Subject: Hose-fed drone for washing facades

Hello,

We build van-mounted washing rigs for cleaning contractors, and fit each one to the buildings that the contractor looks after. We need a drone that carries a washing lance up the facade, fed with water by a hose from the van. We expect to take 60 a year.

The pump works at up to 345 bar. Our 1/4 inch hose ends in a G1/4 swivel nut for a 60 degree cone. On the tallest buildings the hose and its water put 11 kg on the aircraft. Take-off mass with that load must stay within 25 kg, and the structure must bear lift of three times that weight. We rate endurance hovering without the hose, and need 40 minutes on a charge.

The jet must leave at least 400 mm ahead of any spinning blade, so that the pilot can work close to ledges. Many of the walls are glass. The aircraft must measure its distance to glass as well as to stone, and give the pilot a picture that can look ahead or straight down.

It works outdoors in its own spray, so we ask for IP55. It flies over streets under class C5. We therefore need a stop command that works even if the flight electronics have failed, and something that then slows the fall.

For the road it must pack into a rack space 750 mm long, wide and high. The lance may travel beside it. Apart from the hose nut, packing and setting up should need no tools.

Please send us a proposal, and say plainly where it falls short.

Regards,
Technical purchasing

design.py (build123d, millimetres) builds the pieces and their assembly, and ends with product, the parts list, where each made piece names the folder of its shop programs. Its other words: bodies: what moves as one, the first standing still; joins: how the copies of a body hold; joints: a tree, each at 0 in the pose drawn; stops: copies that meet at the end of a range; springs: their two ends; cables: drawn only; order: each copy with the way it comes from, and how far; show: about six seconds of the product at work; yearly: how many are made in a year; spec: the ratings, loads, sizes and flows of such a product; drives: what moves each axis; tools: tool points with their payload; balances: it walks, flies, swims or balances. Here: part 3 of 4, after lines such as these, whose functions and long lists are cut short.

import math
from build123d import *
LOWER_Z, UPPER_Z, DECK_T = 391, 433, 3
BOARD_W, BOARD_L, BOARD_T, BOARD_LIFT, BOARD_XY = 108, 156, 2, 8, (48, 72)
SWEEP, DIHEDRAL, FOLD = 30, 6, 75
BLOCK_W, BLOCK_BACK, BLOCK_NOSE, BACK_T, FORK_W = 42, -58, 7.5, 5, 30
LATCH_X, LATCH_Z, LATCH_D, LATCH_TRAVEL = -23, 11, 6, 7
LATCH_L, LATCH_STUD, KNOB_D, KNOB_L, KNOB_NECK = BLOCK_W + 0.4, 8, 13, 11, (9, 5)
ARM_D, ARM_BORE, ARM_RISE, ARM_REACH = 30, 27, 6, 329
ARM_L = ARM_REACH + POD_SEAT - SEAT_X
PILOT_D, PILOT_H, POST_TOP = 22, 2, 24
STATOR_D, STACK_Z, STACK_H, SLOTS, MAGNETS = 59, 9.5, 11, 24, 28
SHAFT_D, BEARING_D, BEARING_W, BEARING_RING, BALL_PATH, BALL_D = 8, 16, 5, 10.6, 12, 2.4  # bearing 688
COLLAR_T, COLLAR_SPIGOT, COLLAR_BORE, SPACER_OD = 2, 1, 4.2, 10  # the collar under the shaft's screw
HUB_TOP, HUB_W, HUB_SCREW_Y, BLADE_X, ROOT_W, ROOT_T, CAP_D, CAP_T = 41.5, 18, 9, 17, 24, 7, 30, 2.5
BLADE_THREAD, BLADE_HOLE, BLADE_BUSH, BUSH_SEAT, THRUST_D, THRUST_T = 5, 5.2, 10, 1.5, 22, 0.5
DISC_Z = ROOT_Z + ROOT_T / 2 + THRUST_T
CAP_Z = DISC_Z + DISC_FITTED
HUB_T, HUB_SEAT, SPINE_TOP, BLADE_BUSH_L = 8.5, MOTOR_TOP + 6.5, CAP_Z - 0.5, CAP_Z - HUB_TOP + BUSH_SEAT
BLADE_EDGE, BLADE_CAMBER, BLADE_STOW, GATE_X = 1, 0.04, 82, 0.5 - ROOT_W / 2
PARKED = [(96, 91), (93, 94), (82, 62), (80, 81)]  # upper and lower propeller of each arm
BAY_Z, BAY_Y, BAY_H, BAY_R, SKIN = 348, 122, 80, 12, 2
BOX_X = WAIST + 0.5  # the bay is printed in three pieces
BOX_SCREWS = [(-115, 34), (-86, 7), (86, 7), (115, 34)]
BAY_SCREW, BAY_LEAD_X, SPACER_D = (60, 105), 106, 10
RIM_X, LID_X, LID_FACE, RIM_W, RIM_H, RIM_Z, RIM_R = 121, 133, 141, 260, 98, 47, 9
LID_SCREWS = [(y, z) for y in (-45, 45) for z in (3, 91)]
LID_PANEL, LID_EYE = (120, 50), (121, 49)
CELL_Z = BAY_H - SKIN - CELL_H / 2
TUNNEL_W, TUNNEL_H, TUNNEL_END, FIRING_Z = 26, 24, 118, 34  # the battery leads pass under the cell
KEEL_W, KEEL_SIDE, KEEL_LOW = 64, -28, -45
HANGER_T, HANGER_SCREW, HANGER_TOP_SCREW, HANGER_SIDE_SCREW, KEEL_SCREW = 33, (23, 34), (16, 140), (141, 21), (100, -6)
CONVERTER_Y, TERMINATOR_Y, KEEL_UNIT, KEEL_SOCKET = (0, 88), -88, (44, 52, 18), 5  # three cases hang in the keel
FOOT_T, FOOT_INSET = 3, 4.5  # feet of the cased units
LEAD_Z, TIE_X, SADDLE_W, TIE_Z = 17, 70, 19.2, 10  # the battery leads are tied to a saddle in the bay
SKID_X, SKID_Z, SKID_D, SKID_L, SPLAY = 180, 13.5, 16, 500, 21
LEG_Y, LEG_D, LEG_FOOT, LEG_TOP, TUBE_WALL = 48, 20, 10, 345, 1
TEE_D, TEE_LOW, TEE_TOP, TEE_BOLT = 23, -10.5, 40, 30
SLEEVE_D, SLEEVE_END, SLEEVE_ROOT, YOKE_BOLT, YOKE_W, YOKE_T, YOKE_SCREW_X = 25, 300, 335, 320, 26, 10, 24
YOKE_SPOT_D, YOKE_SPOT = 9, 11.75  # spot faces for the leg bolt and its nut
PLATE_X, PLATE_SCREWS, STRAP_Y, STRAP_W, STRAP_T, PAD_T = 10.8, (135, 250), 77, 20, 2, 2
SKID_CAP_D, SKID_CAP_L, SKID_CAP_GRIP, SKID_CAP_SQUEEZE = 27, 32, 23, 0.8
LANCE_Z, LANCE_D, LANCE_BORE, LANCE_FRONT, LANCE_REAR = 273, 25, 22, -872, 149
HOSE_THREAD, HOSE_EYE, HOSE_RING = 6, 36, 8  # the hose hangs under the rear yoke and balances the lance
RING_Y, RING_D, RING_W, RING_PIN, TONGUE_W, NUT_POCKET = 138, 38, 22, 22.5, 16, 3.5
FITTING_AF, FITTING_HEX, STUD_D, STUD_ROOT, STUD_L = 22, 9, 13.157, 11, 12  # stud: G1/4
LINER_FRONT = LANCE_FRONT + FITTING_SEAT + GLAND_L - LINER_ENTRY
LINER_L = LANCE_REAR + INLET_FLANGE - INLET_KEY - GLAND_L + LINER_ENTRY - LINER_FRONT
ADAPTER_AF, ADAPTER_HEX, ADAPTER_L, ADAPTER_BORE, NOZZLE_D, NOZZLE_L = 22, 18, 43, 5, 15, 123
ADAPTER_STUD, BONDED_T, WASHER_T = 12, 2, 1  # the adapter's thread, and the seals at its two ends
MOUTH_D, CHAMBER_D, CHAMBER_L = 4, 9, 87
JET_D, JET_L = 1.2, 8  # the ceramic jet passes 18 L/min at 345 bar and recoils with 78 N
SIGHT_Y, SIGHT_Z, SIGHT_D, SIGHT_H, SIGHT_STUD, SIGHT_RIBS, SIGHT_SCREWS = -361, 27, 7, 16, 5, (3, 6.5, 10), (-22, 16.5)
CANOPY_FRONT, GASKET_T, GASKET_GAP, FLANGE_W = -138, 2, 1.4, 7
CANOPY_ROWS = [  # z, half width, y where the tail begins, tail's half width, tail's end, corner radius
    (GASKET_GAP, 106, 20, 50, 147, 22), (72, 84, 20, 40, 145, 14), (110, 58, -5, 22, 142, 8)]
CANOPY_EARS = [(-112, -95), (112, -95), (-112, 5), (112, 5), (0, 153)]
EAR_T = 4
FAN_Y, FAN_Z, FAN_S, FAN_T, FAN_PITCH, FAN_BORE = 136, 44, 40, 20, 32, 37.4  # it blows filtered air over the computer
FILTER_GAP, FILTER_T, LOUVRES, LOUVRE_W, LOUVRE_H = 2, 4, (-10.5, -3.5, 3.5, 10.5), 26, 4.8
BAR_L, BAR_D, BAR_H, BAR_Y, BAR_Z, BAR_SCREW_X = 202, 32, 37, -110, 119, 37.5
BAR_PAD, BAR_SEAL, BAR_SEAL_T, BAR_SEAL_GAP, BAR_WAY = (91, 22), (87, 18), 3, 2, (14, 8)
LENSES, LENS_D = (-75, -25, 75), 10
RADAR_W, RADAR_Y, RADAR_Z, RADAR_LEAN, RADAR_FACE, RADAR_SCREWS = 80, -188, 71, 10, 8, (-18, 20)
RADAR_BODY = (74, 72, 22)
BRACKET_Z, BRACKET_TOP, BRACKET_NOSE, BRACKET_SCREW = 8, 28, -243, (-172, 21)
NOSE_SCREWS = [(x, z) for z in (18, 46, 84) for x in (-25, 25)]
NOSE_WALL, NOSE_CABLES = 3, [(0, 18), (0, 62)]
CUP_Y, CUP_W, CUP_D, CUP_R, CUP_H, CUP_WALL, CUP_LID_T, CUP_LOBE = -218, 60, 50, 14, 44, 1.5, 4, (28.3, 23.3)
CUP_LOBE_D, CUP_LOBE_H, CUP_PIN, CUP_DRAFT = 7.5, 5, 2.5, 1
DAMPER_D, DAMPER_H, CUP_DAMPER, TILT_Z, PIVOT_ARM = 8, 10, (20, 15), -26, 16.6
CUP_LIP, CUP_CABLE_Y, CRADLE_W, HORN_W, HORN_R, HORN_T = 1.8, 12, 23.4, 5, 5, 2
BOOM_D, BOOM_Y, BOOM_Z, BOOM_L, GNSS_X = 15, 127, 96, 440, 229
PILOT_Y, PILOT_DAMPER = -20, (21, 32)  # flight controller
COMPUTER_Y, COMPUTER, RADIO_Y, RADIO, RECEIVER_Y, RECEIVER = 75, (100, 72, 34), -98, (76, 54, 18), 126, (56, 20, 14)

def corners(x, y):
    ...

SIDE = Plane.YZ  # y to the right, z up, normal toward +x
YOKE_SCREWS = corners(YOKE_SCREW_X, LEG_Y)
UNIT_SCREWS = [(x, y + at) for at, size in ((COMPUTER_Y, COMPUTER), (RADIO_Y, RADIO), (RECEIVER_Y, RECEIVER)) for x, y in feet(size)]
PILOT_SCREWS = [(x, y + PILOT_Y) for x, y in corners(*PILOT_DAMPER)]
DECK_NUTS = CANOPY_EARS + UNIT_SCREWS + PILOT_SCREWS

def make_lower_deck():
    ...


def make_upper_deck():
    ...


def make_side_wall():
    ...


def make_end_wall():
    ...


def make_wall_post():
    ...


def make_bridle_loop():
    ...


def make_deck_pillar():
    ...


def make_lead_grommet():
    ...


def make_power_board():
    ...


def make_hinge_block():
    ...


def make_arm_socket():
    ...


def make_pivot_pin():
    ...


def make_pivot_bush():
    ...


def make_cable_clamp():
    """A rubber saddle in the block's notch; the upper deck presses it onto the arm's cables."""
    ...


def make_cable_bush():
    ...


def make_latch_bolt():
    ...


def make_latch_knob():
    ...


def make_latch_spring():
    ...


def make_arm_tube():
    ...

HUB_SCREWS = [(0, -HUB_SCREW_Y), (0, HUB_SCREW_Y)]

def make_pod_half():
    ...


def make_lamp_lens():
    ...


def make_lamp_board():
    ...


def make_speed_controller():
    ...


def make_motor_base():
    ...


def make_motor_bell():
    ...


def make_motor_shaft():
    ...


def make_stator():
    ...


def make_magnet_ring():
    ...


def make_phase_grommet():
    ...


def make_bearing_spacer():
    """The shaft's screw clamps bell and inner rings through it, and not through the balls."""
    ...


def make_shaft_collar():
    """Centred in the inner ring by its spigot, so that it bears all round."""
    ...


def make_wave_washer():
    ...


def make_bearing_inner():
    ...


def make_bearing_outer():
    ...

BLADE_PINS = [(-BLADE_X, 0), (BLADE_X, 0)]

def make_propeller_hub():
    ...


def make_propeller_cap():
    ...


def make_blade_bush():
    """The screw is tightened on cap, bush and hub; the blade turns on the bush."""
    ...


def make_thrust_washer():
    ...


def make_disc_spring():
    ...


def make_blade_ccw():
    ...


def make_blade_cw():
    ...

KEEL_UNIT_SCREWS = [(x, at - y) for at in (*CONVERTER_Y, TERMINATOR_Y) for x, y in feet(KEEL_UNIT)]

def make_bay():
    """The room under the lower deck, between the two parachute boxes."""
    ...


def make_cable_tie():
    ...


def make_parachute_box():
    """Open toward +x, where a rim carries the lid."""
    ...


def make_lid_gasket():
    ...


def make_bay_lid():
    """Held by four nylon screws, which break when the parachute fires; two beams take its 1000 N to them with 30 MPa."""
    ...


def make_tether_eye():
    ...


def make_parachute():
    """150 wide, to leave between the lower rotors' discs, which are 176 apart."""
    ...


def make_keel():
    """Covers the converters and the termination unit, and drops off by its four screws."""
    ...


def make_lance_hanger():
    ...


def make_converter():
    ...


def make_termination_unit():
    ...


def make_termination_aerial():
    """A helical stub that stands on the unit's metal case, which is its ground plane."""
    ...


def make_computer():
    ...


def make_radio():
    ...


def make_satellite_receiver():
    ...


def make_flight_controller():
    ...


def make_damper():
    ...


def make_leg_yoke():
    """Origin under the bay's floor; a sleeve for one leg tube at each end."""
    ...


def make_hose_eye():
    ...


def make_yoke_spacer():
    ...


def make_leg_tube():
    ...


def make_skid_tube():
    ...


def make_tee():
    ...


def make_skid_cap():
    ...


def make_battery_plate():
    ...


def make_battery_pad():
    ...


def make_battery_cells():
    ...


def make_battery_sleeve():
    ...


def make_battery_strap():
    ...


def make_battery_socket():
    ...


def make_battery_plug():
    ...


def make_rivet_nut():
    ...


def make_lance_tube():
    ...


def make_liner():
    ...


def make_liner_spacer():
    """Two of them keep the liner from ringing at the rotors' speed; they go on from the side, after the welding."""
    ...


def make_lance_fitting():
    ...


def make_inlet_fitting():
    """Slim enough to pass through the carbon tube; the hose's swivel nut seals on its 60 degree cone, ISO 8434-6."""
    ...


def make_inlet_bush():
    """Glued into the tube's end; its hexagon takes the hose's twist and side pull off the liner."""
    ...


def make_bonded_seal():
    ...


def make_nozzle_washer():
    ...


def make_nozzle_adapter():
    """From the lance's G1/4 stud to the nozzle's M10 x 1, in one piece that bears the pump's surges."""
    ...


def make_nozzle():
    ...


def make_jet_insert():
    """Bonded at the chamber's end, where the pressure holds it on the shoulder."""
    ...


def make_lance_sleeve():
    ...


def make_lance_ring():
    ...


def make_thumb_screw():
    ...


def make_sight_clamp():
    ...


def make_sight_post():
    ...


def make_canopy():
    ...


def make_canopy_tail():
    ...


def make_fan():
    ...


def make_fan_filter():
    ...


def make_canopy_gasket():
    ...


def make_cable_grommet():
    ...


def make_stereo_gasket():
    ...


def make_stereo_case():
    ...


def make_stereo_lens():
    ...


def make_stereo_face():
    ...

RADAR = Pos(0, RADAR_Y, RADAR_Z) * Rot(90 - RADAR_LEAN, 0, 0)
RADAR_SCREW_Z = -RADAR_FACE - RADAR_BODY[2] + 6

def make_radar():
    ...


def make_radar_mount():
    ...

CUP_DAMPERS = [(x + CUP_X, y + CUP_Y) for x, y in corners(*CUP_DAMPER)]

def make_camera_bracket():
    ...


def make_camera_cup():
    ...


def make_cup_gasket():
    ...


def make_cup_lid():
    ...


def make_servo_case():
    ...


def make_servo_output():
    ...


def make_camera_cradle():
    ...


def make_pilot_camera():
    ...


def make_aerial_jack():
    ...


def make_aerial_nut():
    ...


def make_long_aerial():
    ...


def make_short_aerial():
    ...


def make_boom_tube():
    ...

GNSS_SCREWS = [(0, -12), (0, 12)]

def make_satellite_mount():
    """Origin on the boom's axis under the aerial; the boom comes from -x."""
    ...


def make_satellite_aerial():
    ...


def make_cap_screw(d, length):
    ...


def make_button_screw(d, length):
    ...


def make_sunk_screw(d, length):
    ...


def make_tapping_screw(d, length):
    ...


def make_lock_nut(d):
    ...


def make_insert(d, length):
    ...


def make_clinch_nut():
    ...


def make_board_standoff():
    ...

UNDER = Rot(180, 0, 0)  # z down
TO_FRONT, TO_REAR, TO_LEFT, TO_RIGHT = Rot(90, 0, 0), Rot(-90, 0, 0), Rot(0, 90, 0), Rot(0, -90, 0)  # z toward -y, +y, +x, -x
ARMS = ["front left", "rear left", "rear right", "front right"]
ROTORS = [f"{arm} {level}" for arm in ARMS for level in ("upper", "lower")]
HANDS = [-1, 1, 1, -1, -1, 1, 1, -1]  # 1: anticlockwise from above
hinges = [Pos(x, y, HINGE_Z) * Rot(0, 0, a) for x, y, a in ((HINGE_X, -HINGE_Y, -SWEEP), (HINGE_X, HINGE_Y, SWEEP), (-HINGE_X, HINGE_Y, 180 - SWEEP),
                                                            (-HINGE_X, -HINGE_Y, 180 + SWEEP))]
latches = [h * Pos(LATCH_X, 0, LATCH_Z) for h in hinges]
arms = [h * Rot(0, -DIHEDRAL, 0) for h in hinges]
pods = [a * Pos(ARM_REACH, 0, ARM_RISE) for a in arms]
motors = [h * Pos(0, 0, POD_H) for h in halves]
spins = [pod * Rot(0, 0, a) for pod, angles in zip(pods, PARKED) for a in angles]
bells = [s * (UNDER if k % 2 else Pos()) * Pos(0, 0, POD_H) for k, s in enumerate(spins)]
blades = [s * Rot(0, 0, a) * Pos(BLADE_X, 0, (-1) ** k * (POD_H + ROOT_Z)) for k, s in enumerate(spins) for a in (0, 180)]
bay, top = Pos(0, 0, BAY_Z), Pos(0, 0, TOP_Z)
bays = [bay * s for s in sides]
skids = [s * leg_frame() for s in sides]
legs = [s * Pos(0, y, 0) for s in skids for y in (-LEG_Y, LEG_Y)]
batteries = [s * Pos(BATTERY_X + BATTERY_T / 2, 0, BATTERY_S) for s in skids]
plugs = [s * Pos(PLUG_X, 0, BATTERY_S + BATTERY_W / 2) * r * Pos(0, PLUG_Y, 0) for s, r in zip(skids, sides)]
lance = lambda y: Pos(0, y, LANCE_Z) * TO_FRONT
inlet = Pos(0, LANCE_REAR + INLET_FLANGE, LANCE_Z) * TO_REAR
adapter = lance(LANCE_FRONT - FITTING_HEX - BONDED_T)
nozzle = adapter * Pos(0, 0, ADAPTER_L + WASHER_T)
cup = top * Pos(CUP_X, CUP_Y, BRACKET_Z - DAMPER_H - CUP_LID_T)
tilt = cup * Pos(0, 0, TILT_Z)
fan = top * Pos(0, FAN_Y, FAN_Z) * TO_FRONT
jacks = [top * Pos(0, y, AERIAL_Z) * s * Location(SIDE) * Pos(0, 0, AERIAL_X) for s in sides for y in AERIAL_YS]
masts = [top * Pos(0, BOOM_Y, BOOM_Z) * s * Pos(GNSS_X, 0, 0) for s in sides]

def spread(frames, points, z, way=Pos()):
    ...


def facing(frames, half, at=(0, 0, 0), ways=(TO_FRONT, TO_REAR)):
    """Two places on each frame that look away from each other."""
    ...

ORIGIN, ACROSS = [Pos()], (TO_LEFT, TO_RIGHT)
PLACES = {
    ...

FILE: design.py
    "Bearing inner ring": [m * Pos(0, 0, z) for m in motors for z in (-PILOT_H, POST_TOP - BEARING_W)],
    "Bearing spacer": [m * Pos(0, 0, BEARING_W - PILOT_H) for m in motors],
    "Motor bell": bells,
    "Magnet ring": bells,
    "Motor shaft": bells,
    "Wave washer": [m * Pos(0, 0, BEARING_W - PILOT_H) for m in motors],
    "Shaft collar": [b * Pos(0, 0, -PILOT_H) * UNDER for b in bells],
    "Shaft screw, thread lock": [b * Pos(0, 0, -PILOT_H - COLLAR_T) * UNDER for b in bells],
    "Propeller hub": bells,
    "Hub screw, thread lock": spread(bells, HUB_SCREWS, HUB_SEAT),
    "Propeller blade CCW": [b for k, b in enumerate(blades) if HANDS[k // 2] > 0],
    "Propeller blade CW": [b for k, b in enumerate(blades) if HANDS[k // 2] < 0],
    "Blade bush": spread(bells, BLADE_PINS, HUB_TOP - BUSH_SEAT),
    "Thrust washer": [b * Pos(*at, z) for b in bells for z in (HUB_TOP, DISC_Z - THRUST_T) for at in BLADE_PINS],
    "Disc spring": spread(bells, BLADE_PINS, DISC_Z),
    "Propeller cap": [b * Pos(0, 0, CAP_Z) for b in bells],
    "Blade screw, thread lock": spread(bells, BLADE_PINS, CAP_Z + CAP_T),
    "Bay": [bay],
    "Bay screw": spread(ORIGIN, corners(*BAY_SCREW) + corners(*HANGER_TOP_SCREW), LOWER_Z + DECK_T),
    "Parachute box": bays,
    "Box screw": [b * Pos(BOX_X + SKIN, y, z) * TO_LEFT for b in bays for y, z in BOX_SCREWS],
    "Bay lid": bays,
    "Lid gasket": [b * Pos(LID_X - GASKET_GAP, 0, CELL_Z) * Location(SIDE) for b in bays],
    "Lid insert": [b * Pos(LID_X, y, z) * TO_LEFT for b in bays for y, z in LID_SCREWS],
    "Lid screw": [b * Pos(LID_FACE - 2, y, z) * TO_LEFT for b in bays for y, z in LID_SCREWS],
    "Tether eye": [b * Pos(LID_FACE, s * LID_EYE[0], LID_EYE[1]) * TO_LEFT for b in bays for s in (-1, 1)],
    "Parachute": bays,
    "Converter": [bay * Pos(0, y, 0) * UNDER for y in CONVERTER_Y],
    **dict.fromkeys(("Termination unit", "Termination aerial"), [bay * Pos(0, TERMINATOR_Y, 0) * UNDER]),
    "Bay insert": spread([bay], KEEL_UNIT_SCREWS, 0, UNDER),
    "Bay unit screw": spread([bay], KEEL_UNIT_SCREWS, -FOOT_T, UNDER),
    "Cable tie": [b * Pos(TIE_X, 0, 0) for b in bays],
    "Keel": [bay],
    "Keel screw": [p for b in bays for p in facing([b], KEEL_W / 2, (0, -KEEL_SCREW[0], KEEL_SCREW[1]), ACROSS)],
    "Lance hanger": bays,
    "Hanger insert": [b * Pos(s * HANGER_SCREW[0], -BAY_Y, HANGER_SCREW[1]) * TO_FRONT for b in bays for s in (-1, 1)],
    "Hanger screw": [b * Pos(s * HANGER_SCREW[0], 4 - BAY_Y - HANGER_T, HANGER_SCREW[1]) * TO_FRONT for b in bays for s in (-1, 1)],
    "Hanger side screw": facing(bays, KEEL_W / 2, (0, -HANGER_SIDE_SCREW[0], HANGER_SIDE_SCREW[1]), ACROSS),
    "Leg yoke": [bay * Pos(0, y, 0) for y in (-LEG_Y, LEG_Y)],
    "Yoke spacer": spread([bay], YOKE_SCREWS, 0),
    "Yoke screw": spread(ORIGIN, YOKE_SCREWS, LOWER_Z + DECK_T),
    "Hose eye, thread lock": [bay * Pos(0, LEG_Y, -YOKE_T) * UNDER],
    "Leg tube": legs,
    "Leg bolt": [l * Pos(0, 0, YOKE_BOLT) * (TO_REAR if k % 2 else TO_FRONT) * Pos(0, 0, YOKE_SPOT) for k, l in enumerate(legs)],
    "Leg nut": [l * Pos(0, 0, YOKE_BOLT) * (TO_FRONT if k % 2 else TO_REAR) * Pos(0, 0, YOKE_SPOT) for k, l in enumerate(legs)],
    "Tee": legs,
    "Tee bolt": [l * Pos(0, 0, TEE_BOLT) * (TO_REAR if k // 2 else TO_FRONT) * Pos(0, 0, TEE_D / 2) for k, l in enumerate(legs)],
    "Tee nut": [l * Pos(0, 0, TEE_BOLT) * (TO_FRONT if k // 2 else TO_REAR) * Pos(0, 0, TEE_D / 2) for k, l in enumerate(legs)],
    "Skid tube": [s * Pos(0, SKID_L / 2, 0) * TO_FRONT for s in skids],
    "Skid cap": facing(skids, SKID_L / 2 - SKID_CAP_GRIP),
    "Rivet nut": [l * Pos(PLATE_X, 0, s) * TO_LEFT for l in legs for s in PLATE_SCREWS],
    "Battery plate": [s * Location(SIDE.offset(PLATE_X)) for s in skids],
    "Plate screw": [l * Pos(PLATE_X + DECK_T, 0, s) * TO_LEFT for l in legs for s in PLATE_SCREWS],
    "Battery pad": [s * Location(SIDE.offset(PLATE_X + DECK_T)) for s in skids],
    "Battery": batteries,
    "Battery sleeve": batteries,
    "Battery strap": [s * Pos(0, y, 0) for s in skids for y in (-STRAP_Y, STRAP_Y)],
    "Battery socket": plugs,
    "Battery plug": plugs,
    "Lance tube": [lance(LANCE_REAR)],
    "Liner": [lance(LINER_FRONT + LINER_L)],
    "Liner spacer": [lance(LANCE_FRONT + k * (LANCE_REAR - LANCE_FRONT) / 3) for k in (1, 2)],
    "Lance fitting": [lance(LANCE_FRONT)],
    "Inlet fitting": [inlet],
    "Inlet bush": [inlet],
    "Bonded seal": [lance(LANCE_FRONT - FITTING_HEX)],
    "Nozzle adapter": [adapter],
    "Nozzle washer": [adapter * Pos(0, 0, ADAPTER_L)],
    "Nozzle": [nozzle],
    "Jet insert": [nozzle * Pos(0, 0, CHAMBER_L - JET_L)],
    "Lance sleeve": [lance(LANCE_FRONT)],
    "Lance ring": [lance(-RING_Y), lance(RING_Y)],
    "Thumb screw": [Pos(TONGUE_W / 2 + 8, y, LANCE_Z + RING_PIN) * TO_LEFT for y in (-RING_Y, RING_Y)],
    "Ring nut": [Pos(NUT_POCKET - TONGUE_W / 2 - 8, y, LANCE_Z + RING_PIN) * TO_RIGHT for y in (-RING_Y, RING_Y)],
    "Sight clamp": [lance(SIGHT_Y)],
    "Sight clamp screw": [Pos(15, SIGHT_Y, LANCE_Z + z) * TO_LEFT for z in SIGHT_SCREWS],
    "Sight clamp nut": [Pos(-15, SIGHT_Y, LANCE_Z + z) * TO_RIGHT for z in SIGHT_SCREWS],
    "Insert": [Pos(0, SIGHT_Y, LANCE_Z + SIGHT_Z), *spread([top], CUP_DAMPERS, BRACKET_Z, UNDER)],
    "Sight post": [Pos(0, SIGHT_Y, LANCE_Z + SIGHT_Z)],
    "Flight controller": [top * Pos(0, PILOT_Y, DAMPER_H)],
    "Damper": spread([top], PILOT_SCREWS, DAMPER_H, UNDER) + spread([top], CUP_DAMPERS, BRACKET_Z - DAMPER_H),
    "Computer": [top * Pos(0, COMPUTER_Y, 0)],
    "Radio": [top * Pos(0, RADIO_Y, 0)],
    "Satellite receiver": [top * Pos(0, RECEIVER_Y, 0)],
    "Unit screw": spread([top], PILOT_SCREWS, DAMPER_H + FOOT_T) + spread([top], UNIT_SCREWS, FOOT_T),
    "Clinch nut": spread(ORIGIN, DECK_NUTS, UPPER_Z, UNDER),
    "Canopy gasket": [top],
    "Canopy": [top],
    "Canopy tail": [top],
    "Fan": [fan],

    "Fan filter": [fan * Pos(0, 0, -FILTER_GAP - FILTER_T)],
    "Fan screw": spread([fan], corners(FAN_PITCH / 2, FAN_PITCH / 2), FAN_T),
    "Canopy screw": spread([top], CANOPY_EARS, EAR_T),
    "Cable grommet": [*[top * Pos(x, CANOPY_FRONT, z) * TO_FRONT for x, z in NOSE_CABLES], cup * Pos(0, CUP_CABLE_Y, CUP_LID_T),
                      *[b * Pos(BOX_X, 0, FIRING_Z) * TO_RIGHT for b in bays]],
    "Stereo gasket": [top * Pos(0, BAR_Y, BAR_Z - BAR_SEAL_GAP)],
    "Stereo camera": [top * Pos(0, BAR_Y, BAR_Z)],
    "Stereo camera face": [top * Pos(0, BAR_Y, BAR_Z)],
    "Stereo lens": [top * Pos(x, BAR_Y + 3 - BAR_D / 2, BAR_Z + BAR_H / 2) * TO_FRONT for x in LENSES],
    "Stereo screw, thread lock": spread([top], [(-BAR_SCREW_X, BAR_Y), (BAR_SCREW_X, BAR_Y)], CANOPY_ROWS[-1][0] - SKIN, UNDER),
    "Radar mount": [top],
    "Radar": [top * RADAR],
    "Radar screw": [p for y in RADAR_SCREWS for p in facing([top * RADAR], RADAR_W / 2, (0, y, RADAR_SCREW_Z), ACROSS)],
    "Camera bracket": [top],
    "Bracket screw": facing([top], RADAR_W / 2, (0, *BRACKET_SCREW), ACROSS),
    "Nose screw": [top * Pos(x, CANOPY_FRONT + NOSE_WALL, z) * TO_REAR for x, z in NOSE_SCREWS],
    "Cup lid": [cup],
    "Cup lid screw": spread([cup], corners(*CUP_DAMPER), 0, UNDER),
    "Cup gasket": [cup],
    "Camera cup": [cup],
    "Cup screw": spread([cup], corners(*CUP_LOBE), -CUP_LOBE_H, UNDER),
    "Tilt servo": [tilt],
    "Tilt servo output": [tilt],
    "Servo screw": [tilt * Pos(18.2, 0, 18.5) * TO_LEFT],
    "Tilt pivot screw": [tilt * Pos(-PIVOT_ARM - 0.1, 0, 0) * TO_RIGHT],
    "Camera cradle": [tilt],
    "Pilot camera": [tilt],
    "Aerial jack": jacks,
    "Aerial nut": jacks,
    "Short aerial": jacks[:2],
    "Long aerial": jacks[2:],
    "Boom tube": [top * Pos(-BOOM_L / 2, BOOM_Y, BOOM_Z) * Location(SIDE)],
    "Satellite mount": masts,
    "Satellite aerial": [m * Pos(0, 0, 10) for m in masts],
    "Satellite screw": spread(masts, GNSS_SCREWS, 6, UNDER),
}


def placed(name, piece):
    return [place * piece for place in PLACES[name]]


if __name__ == "__main__":
    assembly = Compound(children=[
        *placed("Lower deck", make_lower_deck()),  # Lower deck
        *placed("Upper deck", make_upper_deck()),  # Upper deck
        *placed("Side wall", make_side_wall()),  # Side wall
        *placed("End wall", make_end_wall()),  # End wall
        *placed("Wall post", make_wall_post()),  # Wall post
        *placed("Wall screw", make_button_screw(3, 8)),  # Wall screw
        *placed("Deck pillar", make_deck_pillar()),  # Deck pillar
        *placed("Lower deck screw", make_button_screw(3, 10)),  # Lower deck screw
        *placed("Upper deck screw", make_sunk_screw(3, 10)),  # Upper deck screw
        *placed("Bridle loop", make_bridle_loop()),  # Bridle loop
        *placed("Bridle screw", make_button_screw(3, 12)),  # Bridle screw
        *placed("Lead grommet", make_lead_grommet()),  # Lead grommet
        *placed("Board standoff", make_board_standoff()),  # Board standoff
        *placed("Power board", make_power_board()),  # Power board
        *placed("Board screw", make_button_screw(3, 6)),  # Board screw
        *placed("Hinge block", make_hinge_block()),  # Hinge block
        *placed("Cable clamp", make_cable_clamp()),  # Cable clamp
        *placed("Pivot pin", make_pivot_pin()),  # Pivot pin
        *placed("Pivot screw, thread lock", make_button_screw(4, 8)),  # Pivot screw, thread lock
        *placed("Latch bolt", make_latch_bolt()),  # Latch bolt
        *placed("Latch knob", make_latch_knob()),  # Latch knob
        *placed("Latch spring", make_latch_spring()),  # Latch spring
        *placed("Latch guide screw, thread lock", make_cap_screw(3, 40)),  # Latch guide screw, thread lock
        *placed("Arm socket", make_arm_socket()),  # Arm socket
        *placed("Pivot bush", make_pivot_bush()),  # Pivot bush
        *placed("Cable bush", make_cable_bush()),  # Cable bush
        *placed("Socket pinch screw", make_cap_screw(3, 12)),  # Socket pinch screw
        *placed("Tube lock screw", make_button_screw(3, 6)),  # Tube lock screw
        *placed("Arm tube", make_arm_tube()),  # Arm tube
        *placed("Pod half", make_pod_half()),  # Pod half
        *placed("Pod screw", make_cap_screw(3, 14)),  # Pod screw
        *placed("Pod lock screw", make_button_screw(3, 6)),  # Pod lock screw
        *placed("Lamp lens", make_lamp_lens()),  # Lamp lens
        *placed("Lamp board", make_lamp_board()),  # Lamp board
        *placed("Speed controller", make_speed_controller()),  # Speed controller
        *placed("Controller screw", make_button_screw(3, 8)),  # Controller screw
        *placed("Motor base", make_motor_base()),  # Motor base
        *placed("Motor screw, thread lock", make_button_screw(4, 10)),  # Motor screw, thread lock
        *placed("Phase grommet", make_phase_grommet()),  # Phase grommet
        *placed("Stator", make_stator()),  # Stator
        *placed("Bearing outer ring", make_bearing_outer()),  # Bearing outer ring
        *placed("Bearing inner ring", make_bearing_inner()),  # Bearing inner ring
        *placed("Bearing spacer", make_bearing_spacer()),  # Bearing spacer
        *placed("Motor bell", make_motor_bell()),  # Motor bell
        *placed("Magnet ring", make_magnet_ring()),  # Magnet ring
        *placed("Motor shaft", make_motor_shaft()),  # Motor shaft
        *placed("Wave washer", make_wave_washer()),  # Wave washer
        *placed("Shaft collar", make_shaft_collar()),  # Shaft collar
        *placed("Shaft screw, thread lock", make_button_screw(4, 10)),  # Shaft screw, thread lock
        *placed("Propeller hub", make_propeller_hub()),  # Propeller hub
        *placed("Hub screw, thread lock", make_cap_screw(3, 12)),  # Hub screw, thread lock
        *placed("Propeller blade CCW", make_blade_ccw()),  # Propeller blade CCW
        *placed("Propeller blade CW", make_blade_cw()),  # Propeller blade CW
        *placed("Blade bush", make_blade_bush()),  # Blade bush
        *placed("Thrust washer", make_thrust_washer()),  # Thrust washer
        *placed("Disc spring", make_disc_spring()),  # Disc spring
        *placed("Propeller cap", make_propeller_cap()),  # Propeller cap
        *placed("Blade screw, thread lock", make_button_screw(5, 20)),  # Blade screw, thread lock
        *placed("Bay", make_bay()),  # Bay
        *placed("Bay screw", make_tapping_screw(2.9, 13)),  # Bay screw
        *placed("Parachute box", make_parachute_box()),  # Parachute box
        *placed("Box screw", make_tapping_screw(2.9, 13)),  # Box screw
        *placed("Bay lid", make_bay_lid()),  # Bay lid
        *placed("Lid gasket", make_lid_gasket()),  # Lid gasket
        *placed("Lid insert", make_insert(3, 5)),  # Lid insert
        *placed("Lid screw", make_button_screw(3, 12)),  # Lid screw
        *placed("Tether eye", make_tether_eye()),  # Tether eye
        *placed("Parachute", make_parachute()),  # Parachute
        *placed("Converter", make_converter()),  # Converter
        *placed("Termination unit", make_termination_unit()),  # Termination unit
        *placed("Termination aerial", make_termination_aerial()),  # Termination aerial
        *placed("Bay insert", make_insert(3, 5)),  # Bay insert
        *placed("Bay unit screw", make_button_screw(3, 8)),  # Bay unit screw
        *placed("Cable tie", make_cable_tie()),  # Cable tie
        *placed("Keel", make_keel()),  # Keel
        *placed("Keel screw", make_tapping_screw(2.9, 9.5)),  # Keel screw
        *placed("Lance hanger", make_lance_hanger()),  # Lance hanger
        *placed("Hanger insert", make_insert(4, 6)),  # Hanger insert
        *placed("Hanger screw", make_cap_screw(4, 35)),  # Hanger screw
        *placed("Hanger side screw", make_tapping_screw(2.9, 9.5)),  # Hanger side screw
        *placed("Leg yoke", make_leg_yoke()),  # Leg yoke
        *placed("Yoke spacer", make_yoke_spacer()),  # Yoke spacer
        *placed("Yoke screw", make_cap_screw(5, 55)),  # Yoke screw
        *placed("Hose eye, thread lock", make_hose_eye()),  # Hose eye, thread lock
        *placed("Leg tube", make_leg_tube()),  # Leg tube
        *placed("Leg bolt", make_cap_screw(4, 30)),  # Leg bolt
        *placed("Leg nut", make_lock_nut(4)),  # Leg nut
        *placed("Tee", make_tee()),  # Tee
        *placed("Tee bolt", make_button_screw(3, 30)),  # Tee bolt
        *placed("Tee nut", make_lock_nut(3)),  # Tee nut
        *placed("Skid tube", make_skid_tube()),  # Skid tube
        *placed("Skid cap", make_skid_cap()),  # Skid cap
        *placed("Rivet nut", make_rivet_nut()),  # Rivet nut
        *placed("Battery plate", make_battery_plate()),  # Battery plate
        *placed("Plate screw", make_sunk_screw(3, 10)),  # Plate screw
        *placed("Battery pad", make_battery_pad()),  # Battery pad
        *placed("Battery", make_battery_cells()),  # Battery
        *placed("Battery sleeve", make_battery_sleeve()),  # Battery sleeve
        *placed("Battery strap", make_battery_strap()),  # Battery strap
        *placed("Battery socket", make_battery_socket()),  # Battery socket
        *placed("Battery plug", make_battery_plug()),  # Battery plug
        *placed("Lance tube", make_lance_tube()),  # Lance tube
        *placed("Liner", make_liner()),  # Liner
        *placed("Liner spacer", make_liner_spacer()),  # Liner spacer
        *placed("Lance fitting", make_lance_fitting()),  # Lance fitting
        *placed("Inlet fitting", make_inlet_fitting()),  # Inlet fitting
        *placed("Inlet bush", make_inlet_bush()),  # Inlet bush
        *placed("Bonded seal", make_bonded_seal()),  # Bonded seal
        *placed("Nozzle adapter", make_nozzle_adapter()),  # Nozzle adapter
        *placed("Nozzle washer", make_nozzle_washer()),  # Nozzle washer
        *placed("Nozzle", make_nozzle()),  # Nozzle
        *placed("Jet insert", make_jet_insert()),  # Jet insert
        *placed("Lance sleeve", make_lance_sleeve()),  # Lance sleeve
        *placed("Lance ring", make_lance_ring()),  # Lance ring
        *placed("Thumb screw", make_thumb_screw()),  # Thumb screw
        *placed("Ring nut", make_lock_nut(5)),  # Ring nut
        *placed("Sight clamp", make_sight_clamp()),  # Sight clamp
        *placed("Sight clamp screw", make_cap_screw(3, 35)),  # Sight clamp screw
        *placed("Sight clamp nut", make_lock_nut(3)),  # Sight clamp nut
        *placed("Insert", make_insert(3, 5)),  # Insert
        *placed("Sight post", make_sight_post()),  # Sight post
        *placed("Flight controller", make_flight_controller()),  # Flight controller
        *placed("Damper", make_damper()),  # Damper
        *placed("Computer", make_computer()),  # Computer
        *placed("Radio", make_radio()),  # Radio
        *placed("Satellite receiver", make_satellite_receiver()),  # Satellite receiver
        *placed("Unit screw", make_button_screw(3, 8)),  # Unit screw
        *placed("Clinch nut", make_clinch_nut()),  # Clinch nut
        *placed("Canopy gasket", make_canopy_gasket()),  # Canopy gasket
        *placed("Canopy", make_canopy()),  # Canopy
        *placed("Canopy tail", make_canopy_tail()),  # Canopy tail
        *placed("Fan", make_fan()),  # Fan
        *placed("Fan filter", make_fan_filter()),  # Fan filter
        *placed("Fan screw", make_tapping_screw(2.9, 25)),  # Fan screw
        *placed("Canopy screw", make_button_screw(3, 10)),  # Canopy screw
        *placed("Cable grommet", make_cable_grommet()),  # Cable grommet
        *placed("Stereo gasket", make_stereo_gasket()),  # Stereo gasket
        *placed("Stereo camera", make_stereo_case()),  # Stereo camera
        *placed("Stereo camera face", make_stereo_face()),  # Stereo camera face
        *placed("Stereo lens", make_stereo_lens()),  # Stereo lens
        *placed("Stereo screw, thread lock", make_button_screw(4, 16)),  # Stereo screw, thread lock
        *placed("Radar mount", make_radar_mount()),  # Radar mount
        *placed("Radar", make_radar()),  # Radar
        *placed("Radar screw", make_button_screw(3, 8)),  # Radar screw
        *placed("Camera bracket", make_camera_bracket()),  # Camera bracket
        *placed("Bracket screw", make_tapping_screw(2.9, 9.5)),  # Bracket screw
        *placed("Nose screw", make_tapping_screw(2.9, 9.5)),  # Nose screw
        *placed("Cup lid", make_cup_lid()),  # Cup lid
        *placed("Cup lid screw", make_button_screw(3, 8)),  # Cup lid screw
        *placed("Cup gasket", make_cup_gasket()),  # Cup gasket
        *placed("Camera cup", make_camera_cup()),  # Camera cup
        *placed("Cup screw", make_tapping_screw(2.2, 9.5)),  # Cup screw
        *placed("Tilt servo", make_servo_case()),  # Tilt servo
        *placed("Tilt servo output", make_servo_output()),  # Tilt servo output
        *placed("Servo screw", make_tapping_screw(2.2, 6.5)),  # Servo screw
        *placed("Tilt pivot screw", make_tapping_screw(2.2, 9.5)),  # Tilt pivot screw
        *placed("Camera cradle", make_camera_cradle()),  # Camera cradle
        *placed("Pilot camera", make_pilot_camera()),  # Pilot camera
        *placed("Aerial jack", make_aerial_jack()),  # Aerial jack
        *placed("Aerial nut", make_aerial_nut()),  # Aerial nut
        *placed("Short aerial", make_short_aerial()),  # Short aerial
        *placed("Long aerial", make_long_aerial()),  # Long aerial
        *placed("Boom tube", make_boom_tube()),  # Boom tube
        *placed("Satellite mount", make_satellite_mount()),  # Satellite mount
        *placed("Satellite aerial", make_satellite_aerial()),  # Satellite aerial
        *placed("Satellite screw", make_button_screw(3, 8)),  # Satellite screw
    ])


# ---------------------------------------------------------------- the product
def every(name, picks=None):
    return [f"{name}-{k + 1}" for k in (range(len(PLACES[name])) if picks is None else picks)]


def share(name, k, parts):
    """The copies of a piece that belong to the k-th of so many like assemblies."""
    each = len(PLACES[name]) // parts
    return every(name, range(k * each, (k + 1) * each))


def place_of(copy):
    name, _, number = copy.rpartition("-")
    return PLACES[name][int(number) - 1]


def point(frame, *at):
    return [round(v, 3) for v in (frame * Pos(*at)).position]


def way(frame, *along):
    return [round(v, 5) for v in ((frame * Pos(*along)).position - frame.position).normalized()]


def made(material, finish, **more):
    return {"material": material, "finish": finish, **more}


def bought(name, material, finish, grams, *threads, **more):
    return {"bought": name, "material": material, "finish": finish, "grams": grams, **({"threads": list(threads)} if threads else {}), **more}


def standard(name):
    return {"bought": name, "finish": STEEL}


def thread(d, start, end, male=False, pitch=None):
    return {"male": male, "d": d, "pitch": pitch or {3: 0.5, 4: 0.7, 5: 0.8, 6: 1}[d], "from": list(start), "to": list(end)}


def tapped(d, points, start, end):
    return [thread(d, (x, y, start), (x, y, end)) for x, y in points]


def cased(name, grams):
    return bought(name, "aluminium", "dark grey paint", grams)


def carbon_tube(d, inner, length):
    return bought(f"carbon fibre tube {d} x {inner}, {length} long", "carbon fibre", CARBON, round(1.55e-3 * math.pi / 4 * (d * d - inner * inner) * length))


BLACK, NYLON, CARBON, STEEL, BRIGHT = "#141416 anodised", "#262628 plastic", "#222224 plastic", "stainless steel", "aluminium"
ALLOY, HARD_ALLOY = "aluminium 6061-T6", "aluminium 7075-T6"
LAMINATE = "phenolic laminate"
BLADE_PLASTIC = "PA6-GF30"
G14, SMA = 25.4 / 19, 25.4 / 36
MOTOR = "frameless brushless outrunner motor 6011, 24 slots, 28 magnets, 190 KV, 44 V, sensorless"
BEARING = "deep groove ball bearing 688-2RS, 8 x 16 x 5, sealed, stainless"
PACK = "lithium-ion battery pack 12S, 44.4 V 12 Ah, 12 C, with protection board, 150 A fuse, thermistor and 150 A lead"
STEREO = "stereo depth camera, three lenses, 150 mm base, USB-C, 5 V 5 W"
TERMINATOR = "flight termination receiver 868 MHz with stub aerial, its own cell, a stop contact and two firing outputs, potted, socket in its base"
SERVO = "sub-micro servo 6 g with horn, metal gears, potentiometer, 5 V, 0.12 N m"

pieces = {
    **{name: made(LAMINATE, CARBON) for name in ("Lower deck", "Upper deck", "Side wall", "End wall", "Battery plate")},
    **{name: made("PA12", NYLON) for name in ("Bay", "Parachute box", "Bay lid", "Keel", "Lance hanger", "Lance sleeve", "Lance ring", "Sight clamp",
                                              "Canopy", "Canopy tail", "Radar mount", "Camera bracket", "Cup lid", "Camera cradle",
                                              "Satellite mount", "Liner spacer", "Inlet bush")},
    **{name: made(ALLOY, BLACK) for name in ("Deck pillar", "Wall post", "Pod half", "Propeller hub", "Propeller cap", "Leg yoke", "Yoke spacer", "Tee")},
    "Hinge block": made(HARD_ALLOY, BLACK),
    "Arm socket": made(HARD_ALLOY, BLACK),
    "Motor base": made(ALLOY, BRIGHT),
    "Motor bell": made(ALLOY, BRIGHT),
    "Bearing spacer": made(ALLOY, BRIGHT),
    "Motor shaft": made("stainless steel 303", STEEL),
    "Shaft collar": made("stainless steel 303", STEEL),
    "Blade bush": made("stainless steel 303", STEEL),
    "Pivot pin": made("stainless steel 420", STEEL),
    "Latch bolt": made("stainless steel 420", STEEL),
    "Latch knob": made(ALLOY, "#a3121c anodised"),
    "Latch spring": made("stainless spring steel 301", STEEL),
    "Sight post": made("stainless steel 303", STEEL),
    "Nozzle": made(ALLOY, "#8e3aa8 anodised"),
    "Lance fitting": made("stainless steel 316", STEEL),
    "Inlet fitting": made("stainless steel 316", STEEL),
    "Liner": made("stainless steel 316", STEEL),
    "Nozzle adapter": made("stainless steel 316", STEEL),
    "Propeller blade CCW": made(BLADE_PLASTIC, "#55565a plastic"),
    "Propeller blade CW": made(BLADE_PLASTIC, "#55565a plastic"),
    "Lamp lens": made("PC", "clear"),
    "Camera cup": made("PC", "clear"),
    "Skid cap": made("rubber EPDM", "black rubber"),
    "Cable clamp": made("rubber EPDM", "black rubber"),
    "Battery pad": made("foam", "black rubber"),
    "Canopy gasket": made("foam", "black rubber"),
    "Stereo gasket": made("foam", "black rubber"),
    "Cup gasket": made("foam", "black rubber"),
    "Lid gasket": made("foam", "black rubber"),
    "Power board": made("FR4", "green plastic"),
    "Lamp board": made("FR4", "white plastic"),
    "Arm tube": carbon_tube(ARM_D, ARM_BORE, ARM_L),
    "Leg tube": carbon_tube(LEG_D, LEG_D - 2 * TUBE_WALL, LEG_TOP - LEG_FOOT),
    "Skid tube": carbon_tube(SKID_D, SKID_D - 2 * TUBE_WALL, SKID_L),
    "Lance tube": carbon_tube(LANCE_D, LANCE_BORE, LANCE_REAR - LANCE_FRONT),
    "Boom tube": carbon_tube(BOOM_D, BOOM_D - 2 * TUBE_WALL, BOOM_L),
    "Stator": bought(MOTOR, "electrical steel and copper", "copper", 140),
    "Magnet ring": bought(MOTOR, "steel", "#141416 paint", 66),
    "Bearing inner ring": bought(BEARING, "stainless steel", STEEL, 1.4),
    "Bearing outer ring": bought(BEARING, "stainless steel", STEEL, 2.6),
    "Phase grommet": bought("rubber grommet for a 9 mm hole, 9 x 6.5, 1.5 mm panel", "rubber", "black rubber", 0.5, flexible=True),
    "Lead grommet": bought("push-in rubber grommet for a 10 mm hole, 10 x 6, 3 mm panel", "rubber", "black rubber", 0.8, flexible=True),
    "Cable grommet": bought("push-in rubber grommet for an 8 mm hole, 8 x 3.5, 3 mm panel", "rubber", "black rubber", 0.6, flexible=True),
    "Cable tie": bought("cable tie 3.6 x 100", "PA6", "black plastic", 0.4, flexible=True),
    "Cable bush": bought("nylon snap bush for a 17.5 mm hole, bore 15", "PA6", "black plastic", 0.5),
    "Speed controller": bought("brushless speed controller 12S 60 A on an aluminium carrier, potted IP67, field-oriented, isolated CAN", "FR4",
                               "#1c5a34 plastic", 26),
    "Wave washer": bought("wave spring washer for bearing 625, 15.6 x 12.8 x 0.2, 20 N", "stainless spring steel", STEEL, 0.1, flexible=True),
    "Disc spring": bought("disc spring DIN 2093 C, 20 x 10.2 x 0.5, 254 N, stainless", "stainless spring steel", STEEL, 0.9, flexible=True),
    "Thrust washer": bought("ptfe washer 10.2 x 22 x 0.5, carbon-filled", "PTFE", "black plastic", 0.3),
    "Pivot bush": bought("polymer sleeve bearing 6 x 8 x 6, fibre-filled, 80 MPa", "PA6-GF30", "dark grey plastic", 0.2),
    "Battery": bought(PACK, "lithium-ion cells", "black plastic", 2080),
    "Battery sleeve": bought(PACK, "PET", "#a9aaa8 plastic", 50),
    "Battery strap": bought("hook-and-loop battery strap 20 x 400", "fabric", "black fabric", 9),
    "Battery socket": bought(PACK, "PA6", "#e8b020 plastic", 16),
    "Battery plug": bought("anti-spark battery plug, 7 mm contacts, 150 A", "PA6", "#e8b020 plastic", 14),
    "Parachute": bought("packed parachute 4 m2 with gas generator", "nylon fabric", "#d8571c fabric", 240),
    "Bridle loop": bought("footman loop for 20 mm webbing, holes 36 apart, stainless", "stainless steel", "blackened steel", 7),
    "Hose eye, thread lock": bought("eye bolt M6, 75 kg, stainless A2", "stainless steel", STEEL, 45, thread(HOSE_THREAD, (0, 0, 0), (0, 0, -13), True)),
    "Fan": bought("axial fan 40 x 40 x 20, 12 V 1.2 W, 15 m3/h, IP55", "PBT-GF30", "black plastic", 27),
    "Fan filter": bought("water-repellent filter mat, 37.4 x 4", "foam", "black fabric", 0.3),
    "Converter": cased("DC-DC converter, 18 to 60 V in, 60 W, set to 5 V or 12 V, potted, socket in its base", 45),
    "Termination unit": cased(TERMINATOR, 55),
    "Termination aerial": bought(TERMINATOR, "TPE", "black plastic", 1.5),
    "Computer": cased("vision computer with heat sink, 12 V 25 W", 210),
    "Radio": cased("dual-band radio and video link 2.4 and 5.8 GHz with remote identification, Ethernet, camera and servo ports, 12 V 10 W", 85),
    "Satellite receiver": cased("two-aerial RTK satellite receiver, 5 V 1 W", 22),
    "Flight controller": bought("flight controller with three IMUs, two supply inputs and two CAN ports, 5 V 3 W", "aluminium", "#d9701e paint", 75),
    "Damper": bought("silicone buffer mount 10 x 10 M3, stud and tapped hole", "silicone", "black rubber", 1.5, thread(3, (0, 0, 0), (0, 0, 6)),
                     thread(3, (0, 0, DAMPER_H), (0, 0, DAMPER_H + 5), True)),
    "Stereo camera": bought(STEREO, "aluminium", "#dcdcdc paint", 260, *tapped(4, [(-BAR_SCREW_X, 0), (BAR_SCREW_X, 0)], 0, 8)),
    "Stereo camera face": bought(STEREO, "glass", "#060607 plastic", 20),
    "Stereo lens": bought(STEREO, "glass", "#14181e plastic", 0.4),
    "Radar": bought("77 GHz ranging radar, CAN, 12 V 3 W", "PC", "#2e2f31 plastic", 110,
                    *[thread(3, (s * RADAR_BODY[0] / 2, y, RADAR_SCREW_Z), (s * (RADAR_BODY[0] / 2 - 7), y, RADAR_SCREW_Z)) for s in (-1, 1)
                      for y in RADAR_SCREWS]),
    "Tilt servo": bought(SERVO, "PA6", "black plastic", 5.5),
    "Tilt servo output": bought(SERVO, "brass", "brass", 0.5),
    "Pilot camera": bought("pilot camera 14 x 14, 5 V 1 W", "ABS", "black plastic", 5),
    "Aerial jack": bought("SMA bulkhead jack", "brass", "brass", 3, thread(6.35, (0, 0, -4), (0, 0, 8), True, SMA)),
    "Aerial nut": bought("SMA panel nut 1/4-36", "brass", "brass", 0.7, thread(6.35, (0, 0, 0), (0, 0, 3), False, SMA)),
    "Short aerial": bought("rod aerial 5.8 GHz on an SMA elbow plug", "TPE", "black plastic", 12, thread(6.35, (0, 0, 3), (0, 0, 9), False, SMA)),
    "Long aerial": bought("rod aerial 2.4 GHz on an SMA elbow plug", "TPE", "black plastic", 15, thread(6.35, (0, 0, 3), (0, 0, 9), False, SMA)),
    "Satellite aerial": bought("helical satellite aerial, multi-band", "ASA", "#4a4b4d plastic", 25, *tapped(3, GNSS_SCREWS, 0, 6)),
    "Jet insert": bought("ceramic jet insert 9 x 8, bore 1.2, 500 bar", "zirconia ceramic", "white plastic", 2.4),
    "Bonded seal": bought("bonded seal G1/4, 13.7 x 20.6 x 2, stainless with an EPDM lip", "stainless steel", STEEL, 2.5),
    "Nozzle washer": bought("sealing washer DIN 7603 A 10 x 13.5 x 1", "aluminium", BRIGHT, 0.2),
    "Lid screw": bought("nylon pan-head screw M3 x 12, breaks at 250 N", "PA6", "black plastic", 0.15, thread(3, (0, 0, 0), (0, 0, -12), True)),
    "Thumb screw": bought("star knob screw M5 x 40", "stainless steel", "black plastic", 10, thread(5, (0, 0, -15), (0, 0, -40), True)),
    "Tether eye": bought("screw eye 2.5 x 12, stainless", "stainless steel", STEEL, 0.8, thread(2.5, (0, 0, 0), (0, 0, -7), True, -1.1)),
    "Rivet nut": bought("blind rivet nut M3, flat head, stainless", "stainless steel", STEEL, 0.8, thread(3, (0, 0, 0), (0, 0, -8))),
    "Board standoff": bought("brass board pillar M3, 8 long, tapped through, 5.5 across flats", "brass", "brass", 1.4,
                             thread(3, (0, 0, 0), (0, 0, BOARD_LIFT))),
    **{name: standard(size) for size, names in {
        "ISO7380 M3x6": ["Board screw", "Tube lock screw", "Pod lock screw"],
        "ISO7380 M3x8": ["Controller screw", "Bay unit screw", "Unit screw", "Radar screw", "Cup lid screw", "Satellite screw", "Wall screw"],
        "ISO7380 M3x10": ["Lower deck screw", "Canopy screw"],
        "ISO7380 M3x12": ["Bridle screw"],
        "ISO7380 M3x30": ["Tee bolt"],
        "ISO7380 M4x8": ["Pivot screw, thread lock"],
        "ISO7380 M4x10": ["Motor screw, thread lock", "Shaft screw, thread lock"],
        "ISO7380 M4x16": ["Stereo screw, thread lock"],
        "ISO7380 M5x20": ["Blade screw, thread lock"],
        "ISO10642 M3x10": ["Upper deck screw", "Plate screw"],
        "ISO4762 M3x12": ["Socket pinch screw", "Hub screw, thread lock"],
        "ISO4762 M3x14": ["Pod screw"],
        "ISO4762 M3x35": ["Sight clamp screw"],
        "ISO4762 M3x40": ["Latch guide screw, thread lock"],
        "ISO4762 M4x30": ["Leg bolt"],
        "ISO4762 M4x35": ["Hanger screw"],
        "ISO4762 M5x55": ["Yoke screw"],
        "TAPPING 2.2x6.5": ["Servo screw"],
        "TAPPING 2.2x9.5": ["Cup screw", "Tilt pivot screw"],
        "TAPPING 2.9x9.5": ["Bracket screw", "Nose screw", "Keel screw", "Hanger side screw"],
        "TAPPING 2.9x13": ["Bay screw", "Box screw"],
        "TAPPING 2.9x25": ["Fan screw"],
        "ISO10511 M3": ["Tee nut", "Sight clamp nut"],
        "ISO10511 M4": ["Leg nut"],
        "ISO7040 M5": ["Ring nut"],
        "CLINCH M3": ["Clinch nut"]}.items() for name in names},  # broaching nuts for laminate
    **{name: {"bought": "INSERT M3x5", "finish": "brass"} for name in ("Insert", "Bay insert", "Lid insert")},
    "Hanger insert": {"bought": "INSERT M4x6", "finish": "brass"},
}
# Screws in metal that have no lock nut get thread lock, and carbon tubes go into aluminium wet with jointing compound.
# Blades are weighed into pairs within 0.05 g, and each rotor is balanced before it flies.
for name, piece in pieces.items():
    if "bought" not in piece:
        piece["folder"] = name.lower().replace(" ", "_")
pieces["Latch bolt"]["threads"] = [thread(4, (0, 0, s * (BLOCK_W / 2 + 2)), (0, 0, s * (BLOCK_W / 2 + 8)), True) for s in (-1, 1)]
pieces["Latch knob"]["threads"] = [thread(4, (0, 0, 0), (0, 0, KNOB_L - 1.5))]
for name in ("Lance fitting", "Inlet fitting"):
    pieces[name]["threads"] = [thread(STUD_D, (0, 0, FITTING_HEX + 2), (0, 0, FITTING_HEX + STUD_L), True, G14)]
pieces["Sight post"]["threads"] = [thread(3, (0, 0, -1), (0, 0, -5), True)]
pieces["Nozzle adapter"]["threads"] = [thread(STUD_D, (0, 0, 0), (0, 0, STUD_L), False, G14),
                                       thread(10, (0, 0, ADAPTER_L), (0, 0, ADAPTER_L + ADAPTER_STUD), True, 1)]


def blade_copy(k):
    hand = HANDS[k // 2]
    return f"Propeller blade {'CCW' if hand > 0 else 'CW'}-{2 * HANDS[:k // 2].count(hand) + k % 2 + 1}"


bodies = {"frame": ["Lower deck-1"], "camera": ["Tilt servo output-1", "Camera cradle-1", "Pilot camera-1", "Tilt pivot screw-1"]}
joints, stops, springs, drives, joins, stowed = [], [], [], [], [], {}
for k, arm in enumerate(ARMS):
    bodies[f"{arm} arm"] = [c for name in ("Arm socket", "Pivot bush", "Cable bush", "Socket pinch screw", "Tube lock screw", "Arm tube", "Pod half",
                                           "Pod screw", "Pod lock screw", "Lamp lens", "Lamp board", "Speed controller", "Controller screw",
                                           "Motor base", "Motor screw, thread lock", "Phase grommet", "Stator", "Bearing outer ring", "Wave washer")
                            for c in share(name, k, 4)]
    bodies[f"{arm} latch"] = [c for name in ("Latch bolt", "Latch knob", "Latch guide screw, thread lock") for c in share(name, k, 4)]
    freed = {f"{arm} latch": LATCH_TRAVEL}
    for j in (2 * k, 2 * k + 1):
        freed |= {f"{ROTORS[j]} rotor": HANDS[j] * (90 - PARKED[k][j % 2]), f"{ROTORS[j]} blade 1": BLADE_STOW, f"{ROTORS[j]} blade 2": -BLADE_STOW}
    stowed |= freed
    joints += [
        {"name": f"{arm} fold", "type": "hinge", "on": "frame", "moves": f"{arm} arm", "at": point(hinges[k], 0, 0, 0), "axis": way(hinges[k], 0, 1, 0),
         "range": [0, FOLD],
         "after": freed, "holds_by": [f"Latch bolt-{k + 1}", f"Arm socket-{k + 1}"]},
        {"name": f"{arm} latch", "type": "slide", "on": "frame", "moves": f"{arm} latch", "at": point(latches[k], 0, 0, 0), "axis": way(hinges[k], -1, 0, 0),
         "range": [0, LATCH_TRAVEL]}]
    stops += [{"joint": f"{arm} fold", "at": at, "between": [f"Arm socket-{k + 1}", f"Hinge block-{k + 1}"]} for at in (0, FOLD)]
    stops += [{"joint": f"{arm} latch", "at": at, "between": [f"Latch bolt-{k + 1}", f"Hinge block-{k + 1}"]} for at in (0, LATCH_TRAVEL)]
    springs.append({"copy": f"Latch spring-{k + 1}", "from": ["frame", point(hinges[k], BLOCK_BACK + BACK_T, 0, LATCH_Z)],
                    "to": [f"{arm} latch", point(latches[k], -LATCH_D / 2, 0, 0)]})
    joins += [[c, f"Arm socket-{k + 1}", "press"] for c in share("Pivot bush", k, 4) + share("Cable bush", k, 4)]  # the cable bush snaps in
    joins += [[f"Arm tube-{k + 1}", c, "clamp"] for c in (f"Arm socket-{k + 1}", *share("Pod half", k, 4))]
    joins += [[f"Lamp board-{k + 1}", f"Lamp lens-{k + 1}", "glue"], [f"Lamp lens-{k + 1}", f"Pod half-{2 * k + 2}", "glue"]]  # potted and bedded in silicone
for k, rotor in enumerate(ROTORS):
    bodies[f"{rotor} rotor"] = [c for name in ("Motor bell", "Magnet ring", "Motor shaft", "Bearing inner ring", "Bearing spacer", "Shaft collar",
                                               "Shaft screw, thread lock", "Propeller hub", "Hub screw, thread lock", "Blade bush", "Thrust washer",
                                               "Disc spring", "Propeller cap", "Blade screw, thread lock")
                                for c in share(name, k, 8)]
    joints.append({"name": f"{rotor} rotor", "type": "hinge", "on": f"{ARMS[k // 2]} arm", "moves": f"{rotor} rotor", "at": point(motors[k], 0, 0, STACK_Z),
                   "axis": way(spins[k], 0, 0, HANDS[k])})
    drives.append({"joint": f"{rotor} rotor", "by": [f"Stator-{k + 1}", f"Magnet ring-{k + 1}"], "rated": 1.3, "peak": 3, "speed": 6500 * 6})
    for j in (1, 2):
        name, copy = f"{rotor} blade {j}", blade_copy(2 * k + j - 1)
        bodies[name] = [copy]
        joints.append({"name": name, "type": "hinge", "on": f"{rotor} rotor", "moves": name, "at": point(place_of(copy), 0, 0, 0),
                       "axis": way(spins[k], 0, 0, 1), "range": [-90, 90],
                       "holds_by": [copy, share("Thrust washer", k, 8)[-j]]})
    joins += [[f"Stator-{k + 1}", f"Motor base-{k + 1}", "glue"], [f"Magnet ring-{k + 1}", f"Motor bell-{k + 1}", "glue"],
              [f"Motor shaft-{k + 1}", f"Motor bell-{k + 1}", "press"]]
    joins.append([share("Bearing outer ring", k, 8)[1], f"Motor base-{k + 1}", "glue"])  # the bearing at the bell locates the shaft, the other slides
joints.append({"name": "camera tilt", "type": "hinge", "on": "frame", "moves": "camera", "at": point(tilt, 0, 0, 0), "axis": [1, 0, 0], "range": [-20, 90]})
drives.append({"joint": "camera tilt", "by": ["Tilt servo-1", "Tilt servo output-1"], "rated": 0.04, "peak": 0.12, "speed": 400})
for name, host, parts, how in (
        ("Cable clamp", "Hinge block", 4, "glue"), ("Canopy tail", "Canopy", 1, "glue"), ("Canopy gasket", "Canopy", 1, "glue"),
        ("Tee", "Skid tube", 2, "glue"), ("Battery pad", "Battery plate", 2, "glue"), ("Liner spacer", "Liner", 1, "glue"),
        ("Lance ring", "Lance tube", 1, "glue"), ("Lance sleeve", "Lance tube", 1, "glue"), ("Boom tube", "Canopy tail", 1, "glue"),
        ("Satellite mount", "Boom tube", 1, "glue"), ("Pilot camera", "Camera cradle", 1, "glue"), ("Camera cradle", "Tilt servo output", 1, "glue"),
        ("Latch guide screw, thread lock", "Latch bolt", 4, "glue"), ("Latch knob", "Latch bolt", 4, "glue"),  # thread lock
        ("Lance fitting", "Liner", 1, "weld"), ("Inlet fitting", "Liner", 1, "weld"),  # TIG socket welds, proved at 520 bar
        ("Lance fitting", "Lance tube", 1, "glue"), ("Inlet bush", "Lance tube", 1, "glue"), ("Jet insert", "Nozzle", 1, "glue"),
        ("Ring nut", "Lance ring", 2, "glue"), ("Side wall", "Lower deck", 1, "glue"), ("End wall", "Lower deck", 1, "glue"),
        ("Lid gasket", "Parachute box", 2, "glue"), ("Fan filter", "Canopy tail", 1, "glue"),
        ("Parachute", "Parachute box", 2, "glue"),  # its bag sticks on hook-and-loop tape
        ("Bay insert", "Bay", 1, "press"), ("Hanger insert", "Bay", 1, "press"), ("Lid insert", "Parachute box", 2, "press"),  # knurled, set hot
        ("Battery plug", "Battery socket", 2, "press"),  # its sprung pins hold it, and a hand pulls it
        ("Clinch nut", "Upper deck", 1, "press"), ("Skid cap", "Skid tube", 2, "press"), ("Rivet nut", "Leg tube", 4, "crimp"),
        ("Battery strap", "Battery sleeve", 2, "tie"), ("Battery strap", "Battery plate", 2, "tie"), ("Cable tie", "Bay", 1, "tie"),
        ("Sight clamp", "Lance tube", 1, "clamp")):
    joins += [[c, f"{host}-{k + 1}", how] for k in range(parts) for c in share(name, k, parts)]
joins += [["Insert-1", "Sight clamp-1", "press"], *[[c, "Camera bracket-1", "press"] for c in every("Insert")[1:]]]  # knurled, set hot


# Order of assembly
def put(copies, frame=Pos(), along=(0, 0, 1), travel=60):
    return [{"put": [copies] if isinstance(copies, str) else copies, "from": way(frame, *along), "travel": travel}]


def drive(copies, travel=20, along=(0, 0, 1)):
    """Each copy comes in along its own axis; those that come the same way share a step."""
    steps = {}
    for copy in copies:
        steps.setdefault(tuple(way(place_of(copy), *along)), []).append(copy)
    return [{"put": some, "from": list(heading), "travel": travel} for heading, some in steps.items()]


def group(name, first, *steps):
    return [{"group": name, "steps": [{"put": [first] if isinstance(first, str) else first}, *[s for some in steps for s in some]]}]


UP, DOWN, OUT, BACK = (0, 0, 1), (0, 0, -1), (1, 0, 0), (-1, 0, 0)


def motor_steps(k):
    n, rings = k + 1, list(zip(share("Bearing outer ring", k, 8), share("Bearing inner ring", k, 8)))
    return group(f"bell {n}", f"Motor bell-{n}", put(f"Motor shaft-{n}", motors[k], UP, 40), put(f"Magnet ring-{n}", motors[k], DOWN, 10)) + group(
        f"pod half {n}", f"Motor base-{n}",
        drive([f"Phase grommet-{n}"], 10), put(list(rings[1]), motors[k], UP, 10), put(f"Stator-{n}", motors[k], UP, 25),
        put(f"@bell {n}", motors[k], UP, 35), put(f"Bearing spacer-{n}", motors[k], DOWN, 25), put(f"Wave washer-{n}", motors[k], DOWN, 10),
        put(list(rings[0]), motors[k], DOWN, 10),
        drive([f"Shaft collar-{n}"]), drive([f"Shaft screw, thread lock-{n}"]), put(f"Pod half-{n}", motors[k], DOWN, 30),
        drive(share("Motor screw, thread lock", k, 8), 35), put(f"Speed controller-{n}", motors[k], DOWN, 25), drive(share("Controller screw", k, 8), 25))

def arm_steps(k):
    n = k + 1
    return motor_steps(2 * k) + motor_steps(2 * k + 1) + group(f"lamp {n}", f"Lamp lens-{n}", put(f"Lamp board-{n}", pods[k], BACK, 10)) + group(
        f"arm {n}", f"Arm socket-{n}",
        drive(share("Pivot bush", k, 4), 15), drive([f"Cable bush-{n}"], 50), put(f"Arm tube-{n}", arms[k], OUT, 50), drive(share("Tube lock screw", k, 4)),
        drive(share("Socket pinch screw", k, 4)),
        put(f"@pod half {2 * n}", pods[k], DOWN, 30), put(f"@lamp {n}", pods[k], UP, 25), put(f"@pod half {2 * n - 1}", pods[k], UP, 30),
        drive(share("Pod lock screw", k, 4)), drive(share("Pod screw", k, 4)))


def hinge_steps(k):
    n = k + 1
    return group(f"hinge {n}", f"Hinge block-{n}", drive([f"Latch bolt-{n}"], 60), put(f"Latch spring-{n}", travel=30),
                 drive([f"Latch guide screw, thread lock-{n}"], 45), drive(share("Latch knob", k, 4)))


def leg_steps(k):
    n = k + 1
    return group(f"leg {n}", f"Skid tube-{n}", put(f"Tee-{2 * n - 1}", skids[k], (0, -1, 0), 230), put(f"Tee-{2 * n}", skids[k], (0, 1, 0), 230),
                 drive(share("Skid cap", k, 2), 30),
                 put(share("Leg tube", k, 2), skids[k], UP, 40), drive(share("Tee bolt", k, 2), 35), drive(share("Tee nut", k, 2), 10),
                 drive(share("Rivet nut", k, 2)))


def propeller_steps(k):
    n, washers = k + 1, share("Thrust washer", k, 8)
    return (put(f"Propeller hub-{n}", bells[k], UP, 20) + drive(share("Hub screw, thread lock", k, 8), 25) + drive(share("Blade bush", k, 8))
            + drive(washers[:2]) + put([blade_copy(2 * k), blade_copy(2 * k + 1)], bells[k], UP, 30) + drive(washers[2:]) + drive(share("Disc spring", k, 8))
            + put(f"Propeller cap-{n}", bells[k], UP, 20) + drive(share("Blade screw, thread lock", k, 8), 25))


def each(steps, count):
    return [s for k in range(count) for s in steps(k)]


order = [
    {"put": ["Lower deck-1"]}, *drive(every("Lead grommet"), 10),
    *each(hinge_steps, 4), *put([f"@hinge {n}" for n in (1, 2, 3, 4)]), *put(every("Deck pillar") + every("Board standoff") + every("Wall post")),
    *drive(every("Lower deck screw") + every("Board screw")[:4] + every("Wall screw")[:4]),
    *each(arm_steps, 4), *each(lambda k: put(f"@arm {k + 1}", hinges[k], OUT, 45), 4), *drive(every("Pivot pin"), 50),
    *drive(every("Pivot screw, thread lock"), 12),
    *put(every("Cable clamp"), travel=15),
    *group("bay", "Bay-1", drive(every("Hanger insert") + every("Bay insert")), [{"put": every("Cable tie"), "in_place": "tied"}],
           drive(every("Parachute box"), 30, OUT), drive(every("Box screw"), 70), drive(every("Lid insert") + every("Lid gasket")),
           drive(every("Cable grommet")[3:], 10)),
    *put("@bay", along=DOWN, travel=120), *drive(every("Bay screw")[:4]),
    *put(every("Yoke spacer"), along=DOWN), *put(every("Leg yoke"), along=DOWN), *drive(every("Yoke screw"), 70),
    *drive(every("Hose eye, thread lock")),
    *drive(every("Lance hanger"), 60, (0, -1, 0)), *drive(every("Hanger screw"), 40), *drive(every("Bay screw")[4:] + every("Hanger side screw")),
    *put([*every("Converter"), "Termination unit-1", "Termination aerial-1"], along=DOWN), *drive(every("Bay unit screw"), 30),
    *put("Keel-1", along=DOWN), *drive(every("Keel screw")),
    *put("Power board-1"), *drive(every("Board screw")[4:]), *put(every("Side wall") + every("End wall")), *drive(every("Wall screw")[4:], 10),
    *each(leg_steps, 2), *each(lambda k: put(f"@leg {k + 1}", skids[k], DOWN), 2), *drive(every("Leg bolt"), 35), *drive(every("Leg nut"), 10),
    *drive(every("Battery plate")), *drive(every("Plate screw")), *drive(every("Battery pad")),
    *group("upper deck", "Upper deck-1", drive(every("Clinch nut"))), *put("@upper deck"), *drive(every("Upper deck screw")),
    *drive(every("Bridle loop")), *drive(every("Bridle screw")),
    *put(every("Damper")[:4], travel=10), *put(["Flight controller-1", "Computer-1", "Radio-1", "Satellite receiver-1"]), *drive(every("Unit screw"), 45),
    *group("camera", "Cup lid-1", drive(["Cable grommet-3"], 10),
           group("cradle", "Camera cradle-1", put("Pilot camera-1", along=(0, -1, 0), travel=20)), put("@cradle", along=DOWN, travel=30),
           put(["Tilt servo-1", "Tilt servo output-1"], along=OUT, travel=25), drive(["Servo screw-1", "Tilt pivot screw-1"], 12)),
    *group("nose", "Radar mount-1", drive(["Radar-1"], 35), drive(every("Radar screw")), put("Camera bracket-1", along=DOWN, travel=30),
           drive(every("Bracket screw")), drive(every("Insert")[1:]),
           put(every("Damper")[4:], along=DOWN, travel=10), put("@camera", along=DOWN), drive(every("Cup lid screw"), 45), put("Cup gasket-1", along=DOWN),
           put("Camera cup-1", along=DOWN), drive(every("Cup screw"))),
